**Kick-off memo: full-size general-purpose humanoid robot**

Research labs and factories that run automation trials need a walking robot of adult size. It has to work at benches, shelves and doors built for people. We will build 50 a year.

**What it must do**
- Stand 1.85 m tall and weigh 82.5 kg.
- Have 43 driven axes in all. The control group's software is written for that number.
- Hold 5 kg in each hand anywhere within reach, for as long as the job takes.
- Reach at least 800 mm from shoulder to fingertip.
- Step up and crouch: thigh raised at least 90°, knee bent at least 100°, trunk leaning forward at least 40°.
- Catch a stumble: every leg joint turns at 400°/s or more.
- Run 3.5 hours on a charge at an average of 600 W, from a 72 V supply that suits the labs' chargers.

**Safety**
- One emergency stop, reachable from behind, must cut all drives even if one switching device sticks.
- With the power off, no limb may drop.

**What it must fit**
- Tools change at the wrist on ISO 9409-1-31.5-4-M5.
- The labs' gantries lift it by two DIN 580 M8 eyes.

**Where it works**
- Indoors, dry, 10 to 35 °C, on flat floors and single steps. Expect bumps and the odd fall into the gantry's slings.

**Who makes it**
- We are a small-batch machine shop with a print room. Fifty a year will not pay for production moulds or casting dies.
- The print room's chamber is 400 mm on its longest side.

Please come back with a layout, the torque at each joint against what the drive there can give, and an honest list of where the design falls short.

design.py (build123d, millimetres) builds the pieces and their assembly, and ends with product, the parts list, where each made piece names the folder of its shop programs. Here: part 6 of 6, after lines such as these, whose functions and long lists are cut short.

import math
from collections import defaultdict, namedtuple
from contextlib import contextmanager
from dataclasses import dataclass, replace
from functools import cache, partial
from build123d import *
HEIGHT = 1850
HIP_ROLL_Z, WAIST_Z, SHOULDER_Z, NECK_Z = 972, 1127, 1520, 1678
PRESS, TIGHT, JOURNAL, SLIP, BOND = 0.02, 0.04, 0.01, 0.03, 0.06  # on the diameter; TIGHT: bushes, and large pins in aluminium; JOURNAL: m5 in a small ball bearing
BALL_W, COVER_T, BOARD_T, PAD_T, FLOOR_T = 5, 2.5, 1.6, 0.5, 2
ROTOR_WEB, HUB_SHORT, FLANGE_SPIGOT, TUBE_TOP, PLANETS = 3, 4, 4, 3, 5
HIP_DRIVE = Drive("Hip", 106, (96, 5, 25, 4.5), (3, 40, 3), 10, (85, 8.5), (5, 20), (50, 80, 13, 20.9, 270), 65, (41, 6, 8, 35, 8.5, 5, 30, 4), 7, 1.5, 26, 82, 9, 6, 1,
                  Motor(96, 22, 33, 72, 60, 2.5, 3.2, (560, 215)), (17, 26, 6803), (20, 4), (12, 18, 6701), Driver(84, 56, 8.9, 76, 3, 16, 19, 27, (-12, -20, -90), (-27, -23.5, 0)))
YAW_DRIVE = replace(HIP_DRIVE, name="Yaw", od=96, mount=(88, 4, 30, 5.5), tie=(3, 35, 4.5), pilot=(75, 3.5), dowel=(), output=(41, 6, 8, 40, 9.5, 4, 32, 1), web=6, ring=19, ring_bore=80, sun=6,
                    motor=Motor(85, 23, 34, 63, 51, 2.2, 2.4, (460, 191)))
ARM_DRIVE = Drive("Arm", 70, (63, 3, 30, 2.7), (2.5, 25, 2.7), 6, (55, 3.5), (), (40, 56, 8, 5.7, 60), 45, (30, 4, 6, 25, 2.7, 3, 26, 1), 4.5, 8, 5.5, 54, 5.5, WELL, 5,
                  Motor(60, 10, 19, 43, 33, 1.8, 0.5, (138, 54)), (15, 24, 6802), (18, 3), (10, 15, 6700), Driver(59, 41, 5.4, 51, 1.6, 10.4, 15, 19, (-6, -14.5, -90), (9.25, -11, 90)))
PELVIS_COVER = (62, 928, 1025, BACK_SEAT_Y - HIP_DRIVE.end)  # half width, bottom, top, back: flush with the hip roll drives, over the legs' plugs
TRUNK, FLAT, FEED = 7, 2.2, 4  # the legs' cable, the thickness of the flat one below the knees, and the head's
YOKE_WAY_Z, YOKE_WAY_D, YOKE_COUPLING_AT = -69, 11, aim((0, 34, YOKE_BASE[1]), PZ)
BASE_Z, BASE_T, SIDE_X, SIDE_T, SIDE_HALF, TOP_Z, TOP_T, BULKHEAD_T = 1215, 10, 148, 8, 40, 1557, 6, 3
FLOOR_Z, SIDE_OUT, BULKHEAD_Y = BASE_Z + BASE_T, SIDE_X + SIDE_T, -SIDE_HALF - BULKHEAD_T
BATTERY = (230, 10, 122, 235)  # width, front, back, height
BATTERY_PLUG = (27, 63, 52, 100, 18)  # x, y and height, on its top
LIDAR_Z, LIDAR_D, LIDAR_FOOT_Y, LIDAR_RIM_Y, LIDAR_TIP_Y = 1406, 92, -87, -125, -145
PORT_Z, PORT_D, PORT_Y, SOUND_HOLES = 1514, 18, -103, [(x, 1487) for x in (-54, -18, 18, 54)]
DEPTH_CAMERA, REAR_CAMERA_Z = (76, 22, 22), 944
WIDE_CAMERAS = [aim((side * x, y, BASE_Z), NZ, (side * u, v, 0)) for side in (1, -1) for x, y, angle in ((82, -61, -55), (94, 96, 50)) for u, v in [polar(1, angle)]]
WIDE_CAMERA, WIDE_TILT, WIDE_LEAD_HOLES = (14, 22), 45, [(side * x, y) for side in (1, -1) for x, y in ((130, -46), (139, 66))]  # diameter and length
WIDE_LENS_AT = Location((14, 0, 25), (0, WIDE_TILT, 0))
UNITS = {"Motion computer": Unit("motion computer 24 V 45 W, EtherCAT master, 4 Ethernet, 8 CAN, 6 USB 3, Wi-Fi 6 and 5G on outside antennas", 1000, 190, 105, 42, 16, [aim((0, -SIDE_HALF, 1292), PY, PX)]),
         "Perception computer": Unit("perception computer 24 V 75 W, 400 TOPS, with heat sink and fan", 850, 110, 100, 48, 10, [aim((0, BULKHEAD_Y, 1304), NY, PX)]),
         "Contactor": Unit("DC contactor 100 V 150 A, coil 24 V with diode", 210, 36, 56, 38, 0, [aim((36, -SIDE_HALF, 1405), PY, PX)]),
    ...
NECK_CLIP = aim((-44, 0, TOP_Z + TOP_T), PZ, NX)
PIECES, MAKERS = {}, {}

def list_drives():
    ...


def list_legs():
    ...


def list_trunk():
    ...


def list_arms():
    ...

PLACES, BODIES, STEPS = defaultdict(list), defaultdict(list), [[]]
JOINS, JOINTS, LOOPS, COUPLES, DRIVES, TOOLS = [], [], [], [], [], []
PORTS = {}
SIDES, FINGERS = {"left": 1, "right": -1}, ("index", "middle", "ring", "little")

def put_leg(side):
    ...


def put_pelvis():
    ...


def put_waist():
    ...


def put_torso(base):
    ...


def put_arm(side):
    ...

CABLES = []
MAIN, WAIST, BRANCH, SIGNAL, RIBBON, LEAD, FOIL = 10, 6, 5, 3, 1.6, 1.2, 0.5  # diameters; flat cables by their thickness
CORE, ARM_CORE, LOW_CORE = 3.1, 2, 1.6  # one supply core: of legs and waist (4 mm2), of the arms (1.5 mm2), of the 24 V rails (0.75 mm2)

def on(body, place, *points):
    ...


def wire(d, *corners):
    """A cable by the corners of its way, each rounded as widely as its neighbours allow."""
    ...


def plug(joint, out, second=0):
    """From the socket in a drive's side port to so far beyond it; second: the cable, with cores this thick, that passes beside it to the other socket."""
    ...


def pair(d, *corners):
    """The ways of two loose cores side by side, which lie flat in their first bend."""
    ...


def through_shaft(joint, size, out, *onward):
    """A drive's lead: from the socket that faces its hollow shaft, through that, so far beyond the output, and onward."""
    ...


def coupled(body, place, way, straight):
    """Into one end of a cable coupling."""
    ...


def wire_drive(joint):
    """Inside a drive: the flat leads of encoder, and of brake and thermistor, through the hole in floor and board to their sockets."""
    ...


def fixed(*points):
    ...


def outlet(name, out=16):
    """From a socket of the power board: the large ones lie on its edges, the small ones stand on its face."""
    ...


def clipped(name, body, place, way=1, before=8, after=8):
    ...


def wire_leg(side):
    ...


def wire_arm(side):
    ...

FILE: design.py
def wire_trunk():
    here = Location()
    top = FLOOR_Z + BATTERY[3] + BATTERY_PLUG[4] / 2
    terminals = TOP_Z - UNITS["Contactor"].d
    wire(MAIN, *fixed((45, BATTERY_PLUG[2], top), (45, 11, top), (45, 11, terminals)))  # battery to the first contactor
    wire(MAIN, *fixed((45, -12, terminals), (42, -20, 1433)))  # on to the second
    wire(MAIN, *fixed((18, -20, 1412), (-18, -20, 1412)))  # and to the power board's lugs
    wire(BRANCH, *fixed((32, 11, terminals), (30, 9, 1484), (0, -18, 1452), (-18, -20, 1438)))  # the first one's battery side to its lug, for the fuses of converter and precharge
    wire(FEED, *outlet("converter", 14), *fixed((20, -27, 1488), (70, -27, 1484), (74, -27, 1452), (84, -27, 1450)))  # 72 V to the converter
    wire(FEED, *outlet("24 V in", 13), *fixed((-10, -28, 1364), (84, -28, 1364)))  # and its 24 V back to the board's fuses
    wire(SIGNAL, *outlet("motion computer", 12), *fixed((-60, -10, 1366), (-60, -10, 1344.5)))
    wire(SIGNAL, *outlet("front units", 12), *fixed((-66, -14, 1486), (-66, -52, 1486), (40, -54, 1476), (92, -52, 1470), (92, -52, 1445)))  # 24 V to the bulkhead's front
    wire(FEED, *outlet("brake resistor", 18), *fixed((20, -16, 1360), (70, -9, 1360), (126, -9, 1360), (126, -12, 1332), (126, -56, 1332), (100, -56, 1334), (97, -56, 1318)))
    wire(SIGNAL, *fixed((85, -52, 1375), (70, -56, 1360), (55, -62, 1345)))
    wire(SIGNAL, *fixed((85, -52, 1420), (20, -62, 1420), (20, LIDAR_FOOT_Y, 1420)))
    wire(SIGNAL, *fixed((48, -66, 1354), (48, -62, 1395), (24, -66, 1395), (22, LIDAR_FOOT_Y, 1395)))  # lidar, Ethernet
    wire(SIGNAL, *fixed((-55, -66, 1325), (-122, -62, 1326), (-122, -30, 1326), (-95, -30, 1326)))  # computer to computer
    for s in SIDES.values():  # EtherCAT to the branch units, and their CAN pairs to the plugs of the limbs' cables
        wire(SIGNAL, *fixed((s * 95, -31, 1336), (s * 131, -31, 1338), (s * 131, -53, 1342), (s * 112, -53, 1358), (s * 108, -53, 1375)))
    wire(SIGNAL, *fixed((-100, -52, 1445), (-100, -52, 1479), (-100, -22, 1479), (-100, -22, 1462)))
    wire(SIGNAL, *fixed((104, -52, 1445), (100, -56, 1482), (50, -56, 1480), (20, -34, 1480), (-24, -22, 1480), (-24, -22, 1462)))
    wire(SIGNAL, *outlet("stop button"), *fixed((-60, 0, 1490), (-30, 40, 1508), (0, 55, 1508), (0, 70, 1508)))  # stop button
    wire(SIGNAL, *fixed((0, -83, PORT_Z), (0, -60, PORT_Z), (-50, -56, 1470), (-52, -60, 1354)))  # chest camera
    wire(SIGNAL, *fixed((20, -86, 1243), (20, -86, 1254)))  # front depth camera
    wire(LEAD, *fixed((-8, -56, 1237), (-8, -54, 1244), (-136, -48, 1248), (-136, -48, 1322), (-136, -35, 1322), (-95, -35, 1320)))  # inertial unit
    wire(LEAD, *fixed((-90, -52, 1290), (-55, -52, 1290)))  # speaker
    wire(LEAD, *outlet("control", 12), *fixed((-80, -6, 1366), (-80, -6, 1344.5)))  # the motion computer's two enable lines, precharge, and the bus voltage
    wire(LEAD, *outlet("contactor coils", 12), *fixed((28, -10, 1444), (28, -10, 1433)))
    wire(LEAD, *outlet("contactor coils", 9), *fixed((-30, -17, 1474), (28, -16, 1490), (30, -12, terminals)))
    wire(LEAD, *outlet("thermal switch", 20), *fixed((-90, -4, 1356), (70, -4, 1355), (133, -5, 1355), (135, -12, 1324), (135, -50, 1324), (106, -50, 1326), (104, -50, 1318)))  # of the brake resistor
    for side, s in SIDES.items():
        wire(LEAD, *outlet(f"{side} fan", 14), *fixed((s * 40 - 60, -6, 1352), (s * 103, -12, 1349), (s * 104, -13, 1313), (s * 133, -13, 1313)))
    for place, (x, y) in zip(WIDE_CAMERAS, WIDE_LEAD_HOLES):
        s = math.copysign(1, x)
        onward = fixed((s * 130, -49, 1240), (s * 70, -54, 1246), (s * 55, -56, 1262)) if y < 0 else fixed((x, y, 1238), (s * 126, 0, 1244), (s * 95, -6, 1256))
        wire(LEAD, *on("torso", place * WIDE_LENS_AT, (0, 0, -WIDE_CAMERA[1]), (0, 0, -WIDE_CAMERA[1] - 4)), *on("torso", place, (-14, 0, 6)), *fixed((x, y, BASE_Z - 7)), *onward)
    # to the waist: it lies in a loop over the pitch drive, which pays out as the torso bends forward
    wire(WAIST, *outlet("waist", 24), *fixed((-110, -10, 1356), (-110, -8, 1232), (6, -4, 1232), (6, -4, 1196)), *plug("waist pitch", 16)[::-1])
    wire(WAIST, *plug("waist pitch", 20, CORE), *on("waist cross", here, (-24, 60, 1200)), *on("waist yoke", here, (-25, 125, 1192), (-62, 150, 1160), (-58, 160, 1048)), *plug("waist roll", 26)[::-1])
    coupling = Pos(0, 0, WAIST_Z) * YOKE_COUPLING_AT
    wire(WAIST, *plug("waist roll", 28, CORE), *on("waist yoke", here, (0, 122, 1046), (0, 92, YOKE_WAY_Z + WAIST_Z)), *coupled("waist yoke", coupling, 1, 0)[1:])
    through_shaft("waist yaw", CORE, 30, *coupled("waist yoke", coupling, -1, 0)[1:])
    wire(SIGNAL, *fixed((16, -10, 1239.5), (16, -10, 1203), (46, 30, 1201), (48, 98, 1202)), *on("waist yoke", here, (68, 156, 1199), (72, 156, 1130), (76, 98, 1135), (58, 87, 1095), (58, 87, 1045)),
         *on("pelvis", here, (10, 94, 1039), (14, 132, 1039), (72, 116, 1040), (69, 148, 1022), (50, 148, 1013), (10, 148, 1013), (10, 134, REAR_CAMERA_Z), (10, PELVIS_COVER[3] - DEPTH_CAMERA[2], REAR_CAMERA_Z)))  # rear depth camera, laced to the left leg's cable
    wire(SIGNAL, *outlet("neck", 20), *fixed((-62, 0, 1515), (-62, 0, 1545)))  # to the neck's converter
    wire(FEED, *fixed((-40, 7, 1545), (-40, 7, 1494), (-13, 7, 1494), (-13, 7, 1515)))  # 24 V and CAN from it to the yaw actuator
    for way in pair(LOW_CORE, *fixed((-28, 0, 1545), (-28, 0, 1500), (0, 0, 1500), (0, 0, 1512)),
                    *on("neck", here, (0, 0, 1566), (0, 0, 1604), (-28, 0, 1640), (-30, 0, NECK_Z - 12), (-24, 0, NECK_Z - 12))):
        wire(LOW_CORE, *way)  # and through its bore to the pitch actuator
    # USB to the head: with its plugs on it goes round the top plate, and lies in a loop inside the collar, 150 long, of which turning takes 100
    wire(FEED, *fixed((-4, -8, 1344.5), (-4, -8, 1360), (8, -4, 1380), (6, 2, 1440), (-10, 4, 1474), (-52, 28, 1484), (-52, 50, 1530), (-52, 50, 1566.2)), *clipped("Small cable clip", "torso", NECK_CLIP),
         *on("neck", here, (-46, -44, 1574), (-4, -40, 1596), (-36, 0, 1624), (-35.5, 0, 1688)), *on("head", here, (-28, -2, 1722), (-8, 2, 1722), (-8, 20, 1717)))
    wire(LEAD, *on("head", here, (10, 20, 1716), (10, -24, 1716)))  # face display
    wire(LEAD, *on("head", here, (2, 20, 1716), (2, -6, 1716), (2, -8, 1702), (2, -45, 1700)))  # stereo camera


def put_cables():
    wire_trunk()
    for side in SIDES:
        wire_leg(side)
        wire_arm(side)
    for joint in PORTS:
        wire_drive(joint)

def put_robot():
    for lister in (list_drives, list_legs, list_trunk, list_arms):
        lister()
    put_pelvis()
    for side in SIDES:
        put_leg(side)
    put_torso(put_waist())
    for side in SIDES:
        put_arm(side)
    put_cables()


def tolerances():
    """Closer than turning usually holds: the seats of the output bearings, and what centres a strain wave set within 0.02."""
    ring = lambda diameter, z: [0, round(-diameter / 2, 3), z]
    fit = lambda at, **more: {"at": at, "size": "JS6", **more}
    held = {}
    for d in (HIP_DRIVE, YAW_DRIVE, ARM_DRIVE):
        seat = ring(d.bearing[1] - PRESS, (d.bearing_front + d.bearing_back) / 2)
        held[f"{d.name} gear housing"] = {"datums": [ring(d.od - 2, d.ring_front), seat], "features": [fit(seat)]}
    d = ARM_DRIVE
    spigot, journal, shoulder = ring(d.ring_bore - d.pilot_play, d.ring_back + 0.5), ring(d.ball[0] + JOURNAL, d.ball_front - BALL_W / 2), d.stack_back + HUB_SHORT
    seats = [fit(ring(d.ball[1] - PRESS, z), position=0.015) for z in (d.ball_front - BALL_W / 2, shoulder + BALL_W / 2)]
    held["Arm motor housing"] = {"datums": [ring(d.od - 2, d.ring_back), spigot], "features": [fit(spigot, size="js6"), *seats]}
    held["Arm rotor shaft"] = {"datums": [ring(d.ball[0] + 1, shoulder), journal], "features": [fit(journal, size="js6")]}
    return {name: {"general": "ISO 2768-mK", **entry} for name, entry in held.items()}


def show():
    def arms(pitch, roll, twist, elbow, forearm, wrist, yaw):
        return {f"{side} {joint}": angle for side, s in SIDES.items() for joint, angle in (
            ("shoulder pitch", -s * pitch), ("shoulder roll", roll), ("arm twist", -s * twist), ("elbow", -elbow), ("forearm twist", s * forearm), ("wrist pitch", wrist), ("wrist yaw", s * yaw))}

    def hands(closed):
        fingers = {f"{side} {finger} finger": closed for side in SIDES for finger in FINGERS}
        return fingers | {f"{side} thumb {joint}": angle * closed for side in SIDES for joint, angle in (("swing", -0.15), ("bend", 0.1))}

    def leg(side, lift):
        s, angles = SIDES[side], {"hip roll": 4, "hip yaw": -8, "hip pitch": -40}
        return {f"{side} {joint}": s * angle * lift for joint, angle in angles.items()} | {f"{side} knee": 70 * lift, f"{side} upper ankle crank": -22 * lift, f"{side} lower ankle crank": 16 * lift}

    def trunk(yaw, roll, pitch, look, nod):
        return dict(zip(("waist yaw", "waist roll", "waist pitch", "neck yaw", "neck pitch"), (yaw, roll, pitch, look, nod)))

    moves = [(arms(40, -10, 80, 25, 80, 10, 15) | trunk(0, 0, 18, 0, 15), 1.1), (hands(50), 0.8),
             (arms(5, -10, 80, 65, 80, 10, 0) | trunk(6, -4, 0, 0, 0) | leg("left", 1), 0.8), (trunk(0, 0, 0, 0, 0) | leg("left", 0), 0.5),
             (trunk(-6, 4, 0, 15, 0) | leg("right", 1), 0.5), (trunk(10, 0, 0, 35, 0) | leg("right", 0), 0.5),
             (arms(55, -5, 80, 15, 80, -10, -10) | trunk(30, 0, 5, 10, 5), 0.7), (hands(0), 0.8), (arms(0, 0, 0, 0, 0, 0, 0) | trunk(0, 0, 0, 0, 0), 0.8)]
    pose = {drive["joint"]: 0 for drive in DRIVES}
    return [{"move": (pose := pose | move), "seconds": seconds} for move, seconds in moves]


def copies(name):
    piece = MAKERS[name]()
    return [place * piece for place in PLACES[name]]


if __name__ == "__main__":
    put_robot()
    assembly = Compound(children=[
        *copies("Hip gear housing"),  # Hip gear housing
        *copies("Hip motor housing"),  # Hip motor housing
        *copies("Hip driver housing"),  # Hip driver housing
        *copies("Hip drive cover"),  # Hip drive cover
        *copies("Hip rotor shaft"),  # Hip rotor shaft
        *copies("Hip motor stator"),  # Hip motor stator
        *copies("Hip motor rotor"),  # Hip motor rotor
        *copies("Hip brake coil"),  # Hip brake coil
        *copies("Hip brake disc"),  # Hip brake disc
        *copies("Hip output flange"),  # Hip output flange
        *copies("Yaw gear housing"),  # Yaw gear housing
        *copies("Yaw motor housing"),  # Yaw motor housing
        *copies("Yaw driver housing"),  # Yaw driver housing
        *copies("Yaw drive cover"),  # Yaw drive cover
        *copies("Yaw rotor shaft"),  # Yaw rotor shaft
        *copies("Yaw motor stator"),  # Yaw motor stator
        *copies("Yaw motor rotor"),  # Yaw motor rotor
        *copies("Yaw brake coil"),  # Yaw brake coil
        *copies("Yaw brake disc"),  # Yaw brake disc
        *copies("Yaw output flange"),  # Yaw output flange
        *copies("Arm gear housing"),  # Arm gear housing
        *copies("Arm motor housing"),  # Arm motor housing
        *copies("Arm driver housing"),  # Arm driver housing
        *copies("Arm drive cover"),  # Arm drive cover
        *copies("Arm rotor shaft"),  # Arm rotor shaft
        *copies("Arm motor stator"),  # Arm motor stator
        *copies("Arm motor rotor"),  # Arm motor rotor
        *copies("Arm brake coil"),  # Arm brake coil
        *copies("Arm brake disc"),  # Arm brake disc
        *copies("Arm output flange"),  # Arm output flange
        *copies("Hip driver board"),  # Hip driver board
        *copies("Hip thermal pad"),  # Hip thermal pad
        *copies("Hip phase socket"),  # Hip phase socket
        *copies("Port grommet"),  # Port grommet
        *copies("Hip output seal"),  # Hip output seal
        *copies("Hip rotor seal"),  # Hip rotor seal
        *copies("Hip inner shim"),  # Hip inner shim
        *copies("Hip outer shim"),  # Hip outer shim
        *copies("Hip encoder reader"),  # Hip encoder reader
        *copies("Hip output encoder ring"),  # Hip output encoder ring
        *copies("Hip output bearing inner ring"),  # Hip output bearing inner ring
        *copies("Hip output bearing outer ring"),  # Hip output bearing outer ring
        *copies("Bearing 6803 inner ring"),  # Bearing 6803 inner ring
        *copies("Bearing 6803 outer ring"),  # Bearing 6803 outer ring
        *copies("Bearing 6701 inner ring"),  # Bearing 6701 inner ring
        *copies("Bearing 6701 outer ring"),  # Bearing 6701 outer ring
        *copies("Arm driver board"),  # Arm driver board
        *copies("Arm thermal pad"),  # Arm thermal pad
        *copies("Arm phase socket"),  # Arm phase socket
        *copies("Small port grommet"),  # Small port grommet
        *copies("Arm output seal"),  # Arm output seal
        *copies("Arm rotor seal"),  # Arm rotor seal
        *copies("Arm inner shim"),  # Arm inner shim
        *copies("Arm outer shim"),  # Arm outer shim
        *copies("Arm encoder reader"),  # Arm encoder reader
        *copies("Arm output encoder ring"),  # Arm output encoder ring
        *copies("Arm output bearing inner ring"),  # Arm output bearing inner ring
        *copies("Arm output bearing outer ring"),  # Arm output bearing outer ring
        *copies("Bearing 6802 inner ring"),  # Bearing 6802 inner ring
        *copies("Bearing 6802 outer ring"),  # Bearing 6802 outer ring
        *copies("Bearing 6700 inner ring"),  # Bearing 6700 inner ring
        *copies("Bearing 6700 outer ring"),  # Bearing 6700 outer ring
        *copies("Arm idler cover"),  # Arm idler cover
        *copies("Bearing spacer"),  # Bearing spacer
        *copies("Bearing clamp"),  # Bearing clamp
        *copies("Rotor encoder ring"),  # Rotor encoder ring
        *copies("Hip cable tube"),  # Hip cable tube
        *copies("Hip cable liner"),  # Hip cable liner
        *copies("Hip ring gear"),  # Hip ring gear
        *copies("Hip output ring gear"),  # Hip output ring gear
        *copies("Hip sun gear"),  # Hip sun gear
        *copies("Hip planet carrier"),  # Hip planet carrier
        *copies("Yaw cable tube"),  # Yaw cable tube
        *copies("Yaw cable liner"),  # Yaw cable liner
        *copies("Yaw ring gear"),  # Yaw ring gear
        *copies("Yaw output ring gear"),  # Yaw output ring gear
        *copies("Yaw sun gear"),  # Yaw sun gear
        *copies("Yaw planet carrier"),  # Yaw planet carrier
        *copies("Ankle cable tube"),  # Ankle cable tube
        *copies("Ankle cable liner"),  # Ankle cable liner
        *copies("Ankle ring gear"),  # Ankle ring gear
        *copies("Ankle output ring gear"),  # Ankle output ring gear
        *copies("Ankle sun gear"),  # Ankle sun gear
        *copies("Ankle planet carrier"),  # Ankle planet carrier
        *copies("Arm cable tube"),  # Arm cable tube
        *copies("Arm cable liner"),  # Arm cable liner
        *copies("Circular spline"),  # Circular spline
        *copies("Flexspline"),  # Flexspline
        *copies("Wave generator"),  # Wave generator
        *copies("Hip drum guard"),  # Hip drum guard
        *copies("Yaw drum guard"),  # Yaw drum guard
        *copies("Actuator case"),  # Actuator case
        *copies("Actuator output"),  # Actuator output
        *copies("Wrist actuator case"),  # Wrist actuator case
        *copies("Wrist actuator output"),  # Wrist actuator output
        *copies("Idler hub"),  # Idler hub
        *copies("Idler bearing inner ring"),  # Idler bearing inner ring
        *copies("Idler bearing outer ring"),  # Idler bearing outer ring
        *copies("Pelvis wall"),  # Pelvis wall
        *copies("Pelvis deck"),  # Pelvis deck
        *copies("Hip roll bracket"),  # Hip roll bracket
        *copies("Hip bracket"),  # Hip bracket
        *copies("Outer thigh frame"),  # Outer thigh frame
        *copies("Inner thigh frame"),  # Inner thigh frame
        *copies("Thigh spacer"),  # Thigh spacer
        *copies("Knee link"),  # Knee link
        *copies("Ankle crank"),  # Ankle crank
        *copies("Ankle clevis"),  # Ankle clevis
        *copies("Left knee crank"),  # Left knee crank
        *copies("Right knee crank"),  # Right knee crank
        *copies("Pin 16x65"),  # Pin 16x65
        *copies("Pin 14x40"),  # Pin 14x40
        *copies("Pin 10x60"),  # Pin 10x60
        *copies("Pin 10x24"),  # Pin 10x24
        *copies("Pin 6x16"),  # Pin 6x16
        *copies("Shin frame"),  # Shin frame
        *copies("Foot plate"),  # Foot plate
        *copies("Sole"),  # Sole
        *copies("Ankle cross"),  # Ankle cross
        *copies("Rod shaft"),  # Rod shaft
        *copies("Long ankle rod"),  # Long ankle rod
        *copies("Short ankle rod"),  # Short ankle rod
        *copies("Rod end eye"),  # Rod end eye
        *copies("Rod end ball"),  # Rod end ball
        *copies("Jam nut"),  # Jam nut
        *copies("Cable clip"),  # Cable clip
        *copies("Flat cable clip"),  # Flat cable clip
        *copies("Small cable clip"),  # Small cable clip
        *copies("Clip post"),  # Clip post
        *copies("Cable coupling"),  # Cable coupling
        *copies("Pelvis cover"),  # Pelvis cover
        *copies("Left hip guard"),  # Left hip guard
        *copies("Right hip guard"),  # Right hip guard
        *copies("Left fork guard"),  # Left fork guard
        *copies("Right fork guard"),  # Right fork guard
        *copies("Left front thigh cover"),  # Left front thigh cover
        *copies("Right front thigh cover"),  # Right front thigh cover
        *copies("Left rear thigh cover"),  # Left rear thigh cover
        *copies("Right rear thigh cover"),  # Right rear thigh cover
        *copies("Left knee cuff"),  # Left knee cuff
        *copies("Right knee cuff"),  # Right knee cuff
        *copies("Shin cover"),  # Shin cover
        *copies("Calf cover"),  # Calf cover
        *copies("Knee pad"),  # Knee pad
        *copies("Instep"),  # Instep
        *copies("Waist yoke"),  # Waist yoke
        *copies("Waist front plate"),  # Waist front plate
        *copies("Waist cross"),  # Waist cross
        *copies("Waist cross cap"),  # Waist cross cap
        *copies("Waist drive ear"),  # Waist drive ear
        *copies("Waist idler ear"),  # Waist idler ear
        *copies("Torso base"),  # Torso base
        *copies("Torso side"),  # Torso side
        *copies("Torso top"),  # Torso top
        *copies("Battery stay"),  # Battery stay
        *copies("Neck bracket"),  # Neck bracket
        *copies("Head frame"),  # Head frame
        *copies("Bulkhead"),  # Bulkhead
        *copies("Power board"),  # Power board
        *copies("Chest shell"),  # Chest shell
        *copies("Back cover"),  # Back cover
        *copies("Chest top"),  # Chest top
        *copies("Neck ring"),  # Neck ring
        *copies("Face rim"),  # Face rim
        *copies("Head shell"),  # Head shell
        *copies("Collar"),  # Collar
        *copies("Shoulder seat"),  # Shoulder seat
        *copies("Lidar stand"),  # Lidar stand
        *copies("Camera mount"),  # Camera mount
        *copies("Visor window"),  # Visor window
        *copies("Motion computer"),  # Motion computer
        *copies("Perception computer"),  # Perception computer
        *copies("Contactor"),  # Contactor
        *copies("Converter"),  # Converter
        *copies("Bus branch unit"),  # Bus branch unit
        *copies("Speaker"),  # Speaker
        *copies("Brake resistor"),  # Brake resistor
        *copies("Inertial unit"),  # Inertial unit
        *copies("Limb converter"),  # Limb converter
        *copies("Stereo camera"),  # Stereo camera
        *copies("Face display"),  # Face display
        *copies("Voice module"),  # Voice module
        *copies("Battery"),  # Battery
        *copies("Fan"),  # Fan
        *copies("Left fan duct"),  # Left fan duct
        *copies("Right fan duct"),  # Right fan duct
        *copies("Heat shield"),  # Heat shield
        *copies("Lidar"),  # Lidar
        *copies("Depth camera"),  # Depth camera
        *copies("Wide camera"),  # Wide camera
        *copies("Chest camera"),  # Chest camera
        *copies("Stop button"),  # Stop button
        *copies("Stop button nut"),  # Stop button nut
        *copies("Board spacer"),  # Board spacer
        *copies("Shoulder bracket"),  # Shoulder bracket
        *copies("Shoulder yoke"),  # Shoulder yoke
        *copies("Shoulder cheek"),  # Shoulder cheek
        *copies("Upper arm frame"),  # Upper arm frame
        *copies("Elbow drive cheek"),  # Elbow drive cheek
        *copies("Elbow idler cheek"),  # Elbow idler cheek
        *copies("Elbow block"),  # Elbow block
        *copies("Forearm frame"),  # Forearm frame
        *copies("Forearm cheek"),  # Forearm cheek
        *copies("Wrist gimbal"),  # Wrist gimbal
        *copies("Wrist yoke"),  # Wrist yoke
        *copies("Shoulder cap"),  # Shoulder cap
        *copies("Drive side sleeve"),  # Drive side sleeve
        *copies("Idler side sleeve"),  # Idler side sleeve
        *copies("Forearm cover"),  # Forearm cover
        *copies("Proximal finger phalanx"),  # Proximal finger phalanx
        *copies("Distal finger phalanx"),  # Distal finger phalanx
        *copies("Thumb base"),  # Thumb base
        *copies("Thumb tip"),  # Thumb tip
        *copies("Forearm insert"),  # Forearm insert
        *copies("Elbow drive cap"),  # Elbow drive cap
        *copies("Elbow idler cap"),  # Elbow idler cap
        *copies("Left palm"),  # Left palm
        *copies("Right palm"),  # Right palm
        *copies("Left palm cover"),  # Left palm cover
        *copies("Right palm cover"),  # Right palm cover
        *copies("Finger link"),  # Finger link
        *copies("Twist hub"),  # Twist hub
        *copies("Bearing 6806 inner ring"),  # Bearing 6806 inner ring
        *copies("Bearing 6806 outer ring"),  # Bearing 6806 outer ring
        *copies("Knuckle lever"),  # Knuckle lever
        *copies("Knuckle shaft"),  # Knuckle shaft
        *copies("Wrist motor pulley"),  # Wrist motor pulley
        *copies("Wrist pulley"),  # Wrist pulley
        *copies("Wrist belt"),  # Wrist belt
        *copies("Belt eccentric"),  # Belt eccentric
        *copies("Finger motor case"),  # Finger motor case
        *copies("Finger motor hub"),  # Finger motor hub
        *copies("Tactile pad"),  # Tactile pad
        *copies("Hand controller"),  # Hand controller
        *copies("Palm insert"),  # Palm insert
        *copies("Pin 8x20"),  # Pin 8x20
        *copies("Cap screw M6x16"),  # Cap screw M6x16
        *copies("Pin 5x30"),  # Pin 5x30
        *copies("Pin 5x20"),  # Pin 5x20
        *copies("Cap screw M3x40"),  # Cap screw M3x40
        *copies("Button screw M2.5x5"),  # Button screw M2.5x5
        *copies("Cable bush 11x5"),  # Cable bush 11x5
        *copies("Button screw M2.5x20"),  # Button screw M2.5x20
        *copies("Cap screw M5x25"),  # Cap screw M5x25
        *copies("Button screw M5x10"),  # Button screw M5x10
        *copies("Button screw M3x10"),  # Button screw M3x10
        *copies("Cap screw M6x35"),  # Cap screw M6x35
        *copies("Pin 4x32"),  # Pin 4x32
        *copies("Cap screw M3x35"),  # Cap screw M3x35
        *copies("Cap screw M4x30"),  # Cap screw M4x30
        *copies("Cap screw M6x40"),  # Cap screw M6x40
        *copies("Bush 16x11"),  # Bush 16x11
        *copies("Button screw M3x6"),  # Button screw M3x6
        *copies("Pin 3x24"),  # Pin 3x24
        *copies("Cap screw M2.5x30"),  # Cap screw M2.5x30
        *copies("Cable bush 9x5"),  # Cable bush 9x5
        *copies("Button screw M2.5x16"),  # Button screw M2.5x16
        *copies("Cap screw M4x25"),  # Cap screw M4x25
        *copies("Bush 10x9"),  # Bush 10x9
        *copies("Cap screw M5x12"),  # Cap screw M5x12
        *copies("Tapping screw 2.9x9.5"),  # Tapping screw 2.9x9.5
        *copies("Button screw M8x25"),  # Button screw M8x25
        *copies("Bush 14x12"),  # Bush 14x12
        *copies("Cable bush 10x3"),  # Cable bush 10x3
        *copies("Pin 6x60"),  # Pin 6x60
        *copies("Bush 20x10"),  # Bush 20x10
        *copies("Cap screw M6x60"),  # Cap screw M6x60
        *copies("Button screw M4x12"),  # Button screw M4x12
        *copies("Button screw M3x8"),  # Button screw M3x8
        *copies("Cable bush 11x3"),  # Cable bush 11x3
        *copies("Button screw M6x35"),  # Button screw M6x35
        *copies("Cap screw M5x16"),  # Cap screw M5x16
        *copies("Pin 5x24"),  # Pin 5x24
        *copies("Cap screw M5x20"),  # Cap screw M5x20
        *copies("Cap screw M4x16"),  # Cap screw M4x16
        *copies("Pin 3x26"),  # Pin 3x26
        *copies("Cap screw M2.5x25"),  # Cap screw M2.5x25
        *copies("Cap screw M3x30"),  # Cap screw M3x30
        *copies("Button screw M4x20"),  # Button screw M4x20
        *copies("Cap screw M3x5"),  # Cap screw M3x5
        *copies("Cap screw M3x10"),  # Cap screw M3x10
        *copies("Cap screw M3x50"),  # Cap screw M3x50
        *copies("Button screw M4x10"),  # Button screw M4x10
        *copies("Cap screw M2.5x6"),  # Cap screw M2.5x6
        *copies("Cable bush 8x9"),  # Cable bush 8x9
        *copies("Cap screw M3x16"),  # Cap screw M3x16
        *copies("Button screw M4x16"),  # Button screw M4x16
        *copies("Button screw M3x20"),  # Button screw M3x20
        *copies("Cap screw M4x35"),  # Cap screw M4x35
        *copies("Pin 3x12"),  # Pin 3x12
        *copies("Cap screw M4x10"),  # Cap screw M4x10
        *copies("Cap screw M2x6"),  # Cap screw M2x6
        *copies("Cable bush 8x3"),  # Cable bush 8x3
        *copies("Cap screw M3x20"),  # Cap screw M3x20
        *copies("Bush 12x5"),  # Bush 12x5
        *copies("Pin 3x10"),  # Pin 3x10
        *copies("Pin 1.5x5"),  # Pin 1.5x5
        *copies("Pin 1.5x10"),  # Pin 1.5x10
        *copies("Pin 2.5x18"),  # Pin 2.5x18
        *copies("Tapping screw 2.2x6.5"),  # Tapping screw 2.2x6.5
        *copies("Button screw M5x16"),  # Button screw M5x16
        *copies("Bush 6x5"),  # Bush 6x5
        *copies("Cap screw M2.5x8"),  # Cap screw M2.5x8
        *copies("Cap screw M2.5x12"),  # Cap screw M2.5x12
    ])
    product = {
        "name": "Qinglong humanoid robot", "yearly": 50, "balances": True,
        "pieces": {name: entry for name, entry in PIECES.items() if PLACES.get(name)},
        "bodies": dict(sorted(BODIES.items(), key=lambda body: body[0] != "pelvis")),
        "joins": JOINS, "joints": JOINTS, "loops": LOOPS, "couples": COUPLES, "drives": DRIVES, "tools": TOOLS, "order": STEPS[0],
        # Rails
        #   72 V, 25 A lasting, 90 A peak: battery (its own protection, 60 A fuse and key switch, plug on its top), 10 mm cable, two contactors in series, lugs of the power board.
        #       The motion computer first closes each contactor alone and reads the bus, to find a welded one; then it has the board charge the bus through 4.7 ohms and a 1 A fuse,
        #       closes both, and switches the precharge off.
        #       Slow fuses there: each leg 30 A (XT60, 7 mm cable; 60 A for some seconds), waist 25 A (XT60, 6 mm), each arm 15 A (XT30, 5 mm, then loose cores), neck 3 A (3 mm).
        #       Each cable also carries a CAN FD pair, which goes on from its plug to one of the two bus branch units. Each pair has 120 ohms at both ends: in the unit's port,
        #       and behind the solder jumper of the last driver board (lower ankle, waist yaw) or the switch of the last bought unit (hand controller, neck pitch).
        #       From 85.6 V down to 84 V, by a fixed reference, the board's chopper puts the brake resistor on the bus: 18 A, 1.5 kW, behind a slow 6.3 A fuse. The resistor's thermal switch opens both contactors.
        #   24 V, 14 A: converter, fed ahead of the contactors through a 10 A fuse of the power board (4 mm cables), and fused again there:
        #       motion computer 5 A, perception computer with bus branch units, lidar and inertial unit 7 A (3 mm cables), fans, stop button and contactors' coils 2 A (1.2 mm leads).
        #   24 V, 5 A, three times: a converter below each elbow and one under the neck, behind the contactors; for the bought actuators and the hands, on cores of 0.75 mm2.
        #   12 V, 1 A and 3.3 V, 0.15 A: made on each driver board.  5 V, 3 A: the computers' USB ports.
        # Motors, brakes, encoders
        #   Waist 3, hips 6, knees 2: a hip driver board each (100 V bridge, 60 A peak in the phases), chained by XT60 plugs, which with its planes bear 30 A lasting.
        #   Ankles 4, shoulders 4, arm twists 2, elbows 2: an arm driver board each (20 A peak), chained by XT30 plugs, behind a 15 A fuse at its inlet. At a chain's end the second socket stays free.
        #   The stator's three pins plug into its board. The board reads the inductive encoder (rotor and output) and the winding's thermistor, and pulses its brake's 72 V coil;
        #   without power the brakes close. The arm drives' 80 N m is a momentary torque: their reducers take 57 N m again and again.
        #   Neck 2, forearm twists 2, wrists 4: driver, encoder and brake inside the actuator; 24 V and CAN from their converter, by loose cores through the yaw and twist bores, and by a 4 mm or a flat cable elsewhere.
        #   Fingers and thumbs, 12 gear motors with encoders, and the tactile pads: the hand controller in each palm, at the flat cable's end, by flat leads of eight cores.
        # Sensors, stop button, fans
        #   Lidar (Ethernet), chest camera, front depth camera, front wide cameras and speaker: perception computer, by 3 mm cables and 1.2 mm leads.
        #   Rear depth camera, rear wide cameras and inertial unit: motion computer; so too, by the neck cable and the voice module's hub, stereo camera, face display and microphones.
        #   Stop button: each of its two contacts opens one contactor, and one the precharge too, so that either cuts all 43 drives; their own 40 W then empty the bus. Fans: 24 V plugs of the power board.
        "cables": CABLES,
        "show": show(), "tolerances": tolerances(),
        "spec": {"grams": 82500, "size": [None, None, HEIGHT], "volts": 72, "watts": 600, "run_hours": 3.5},
    }
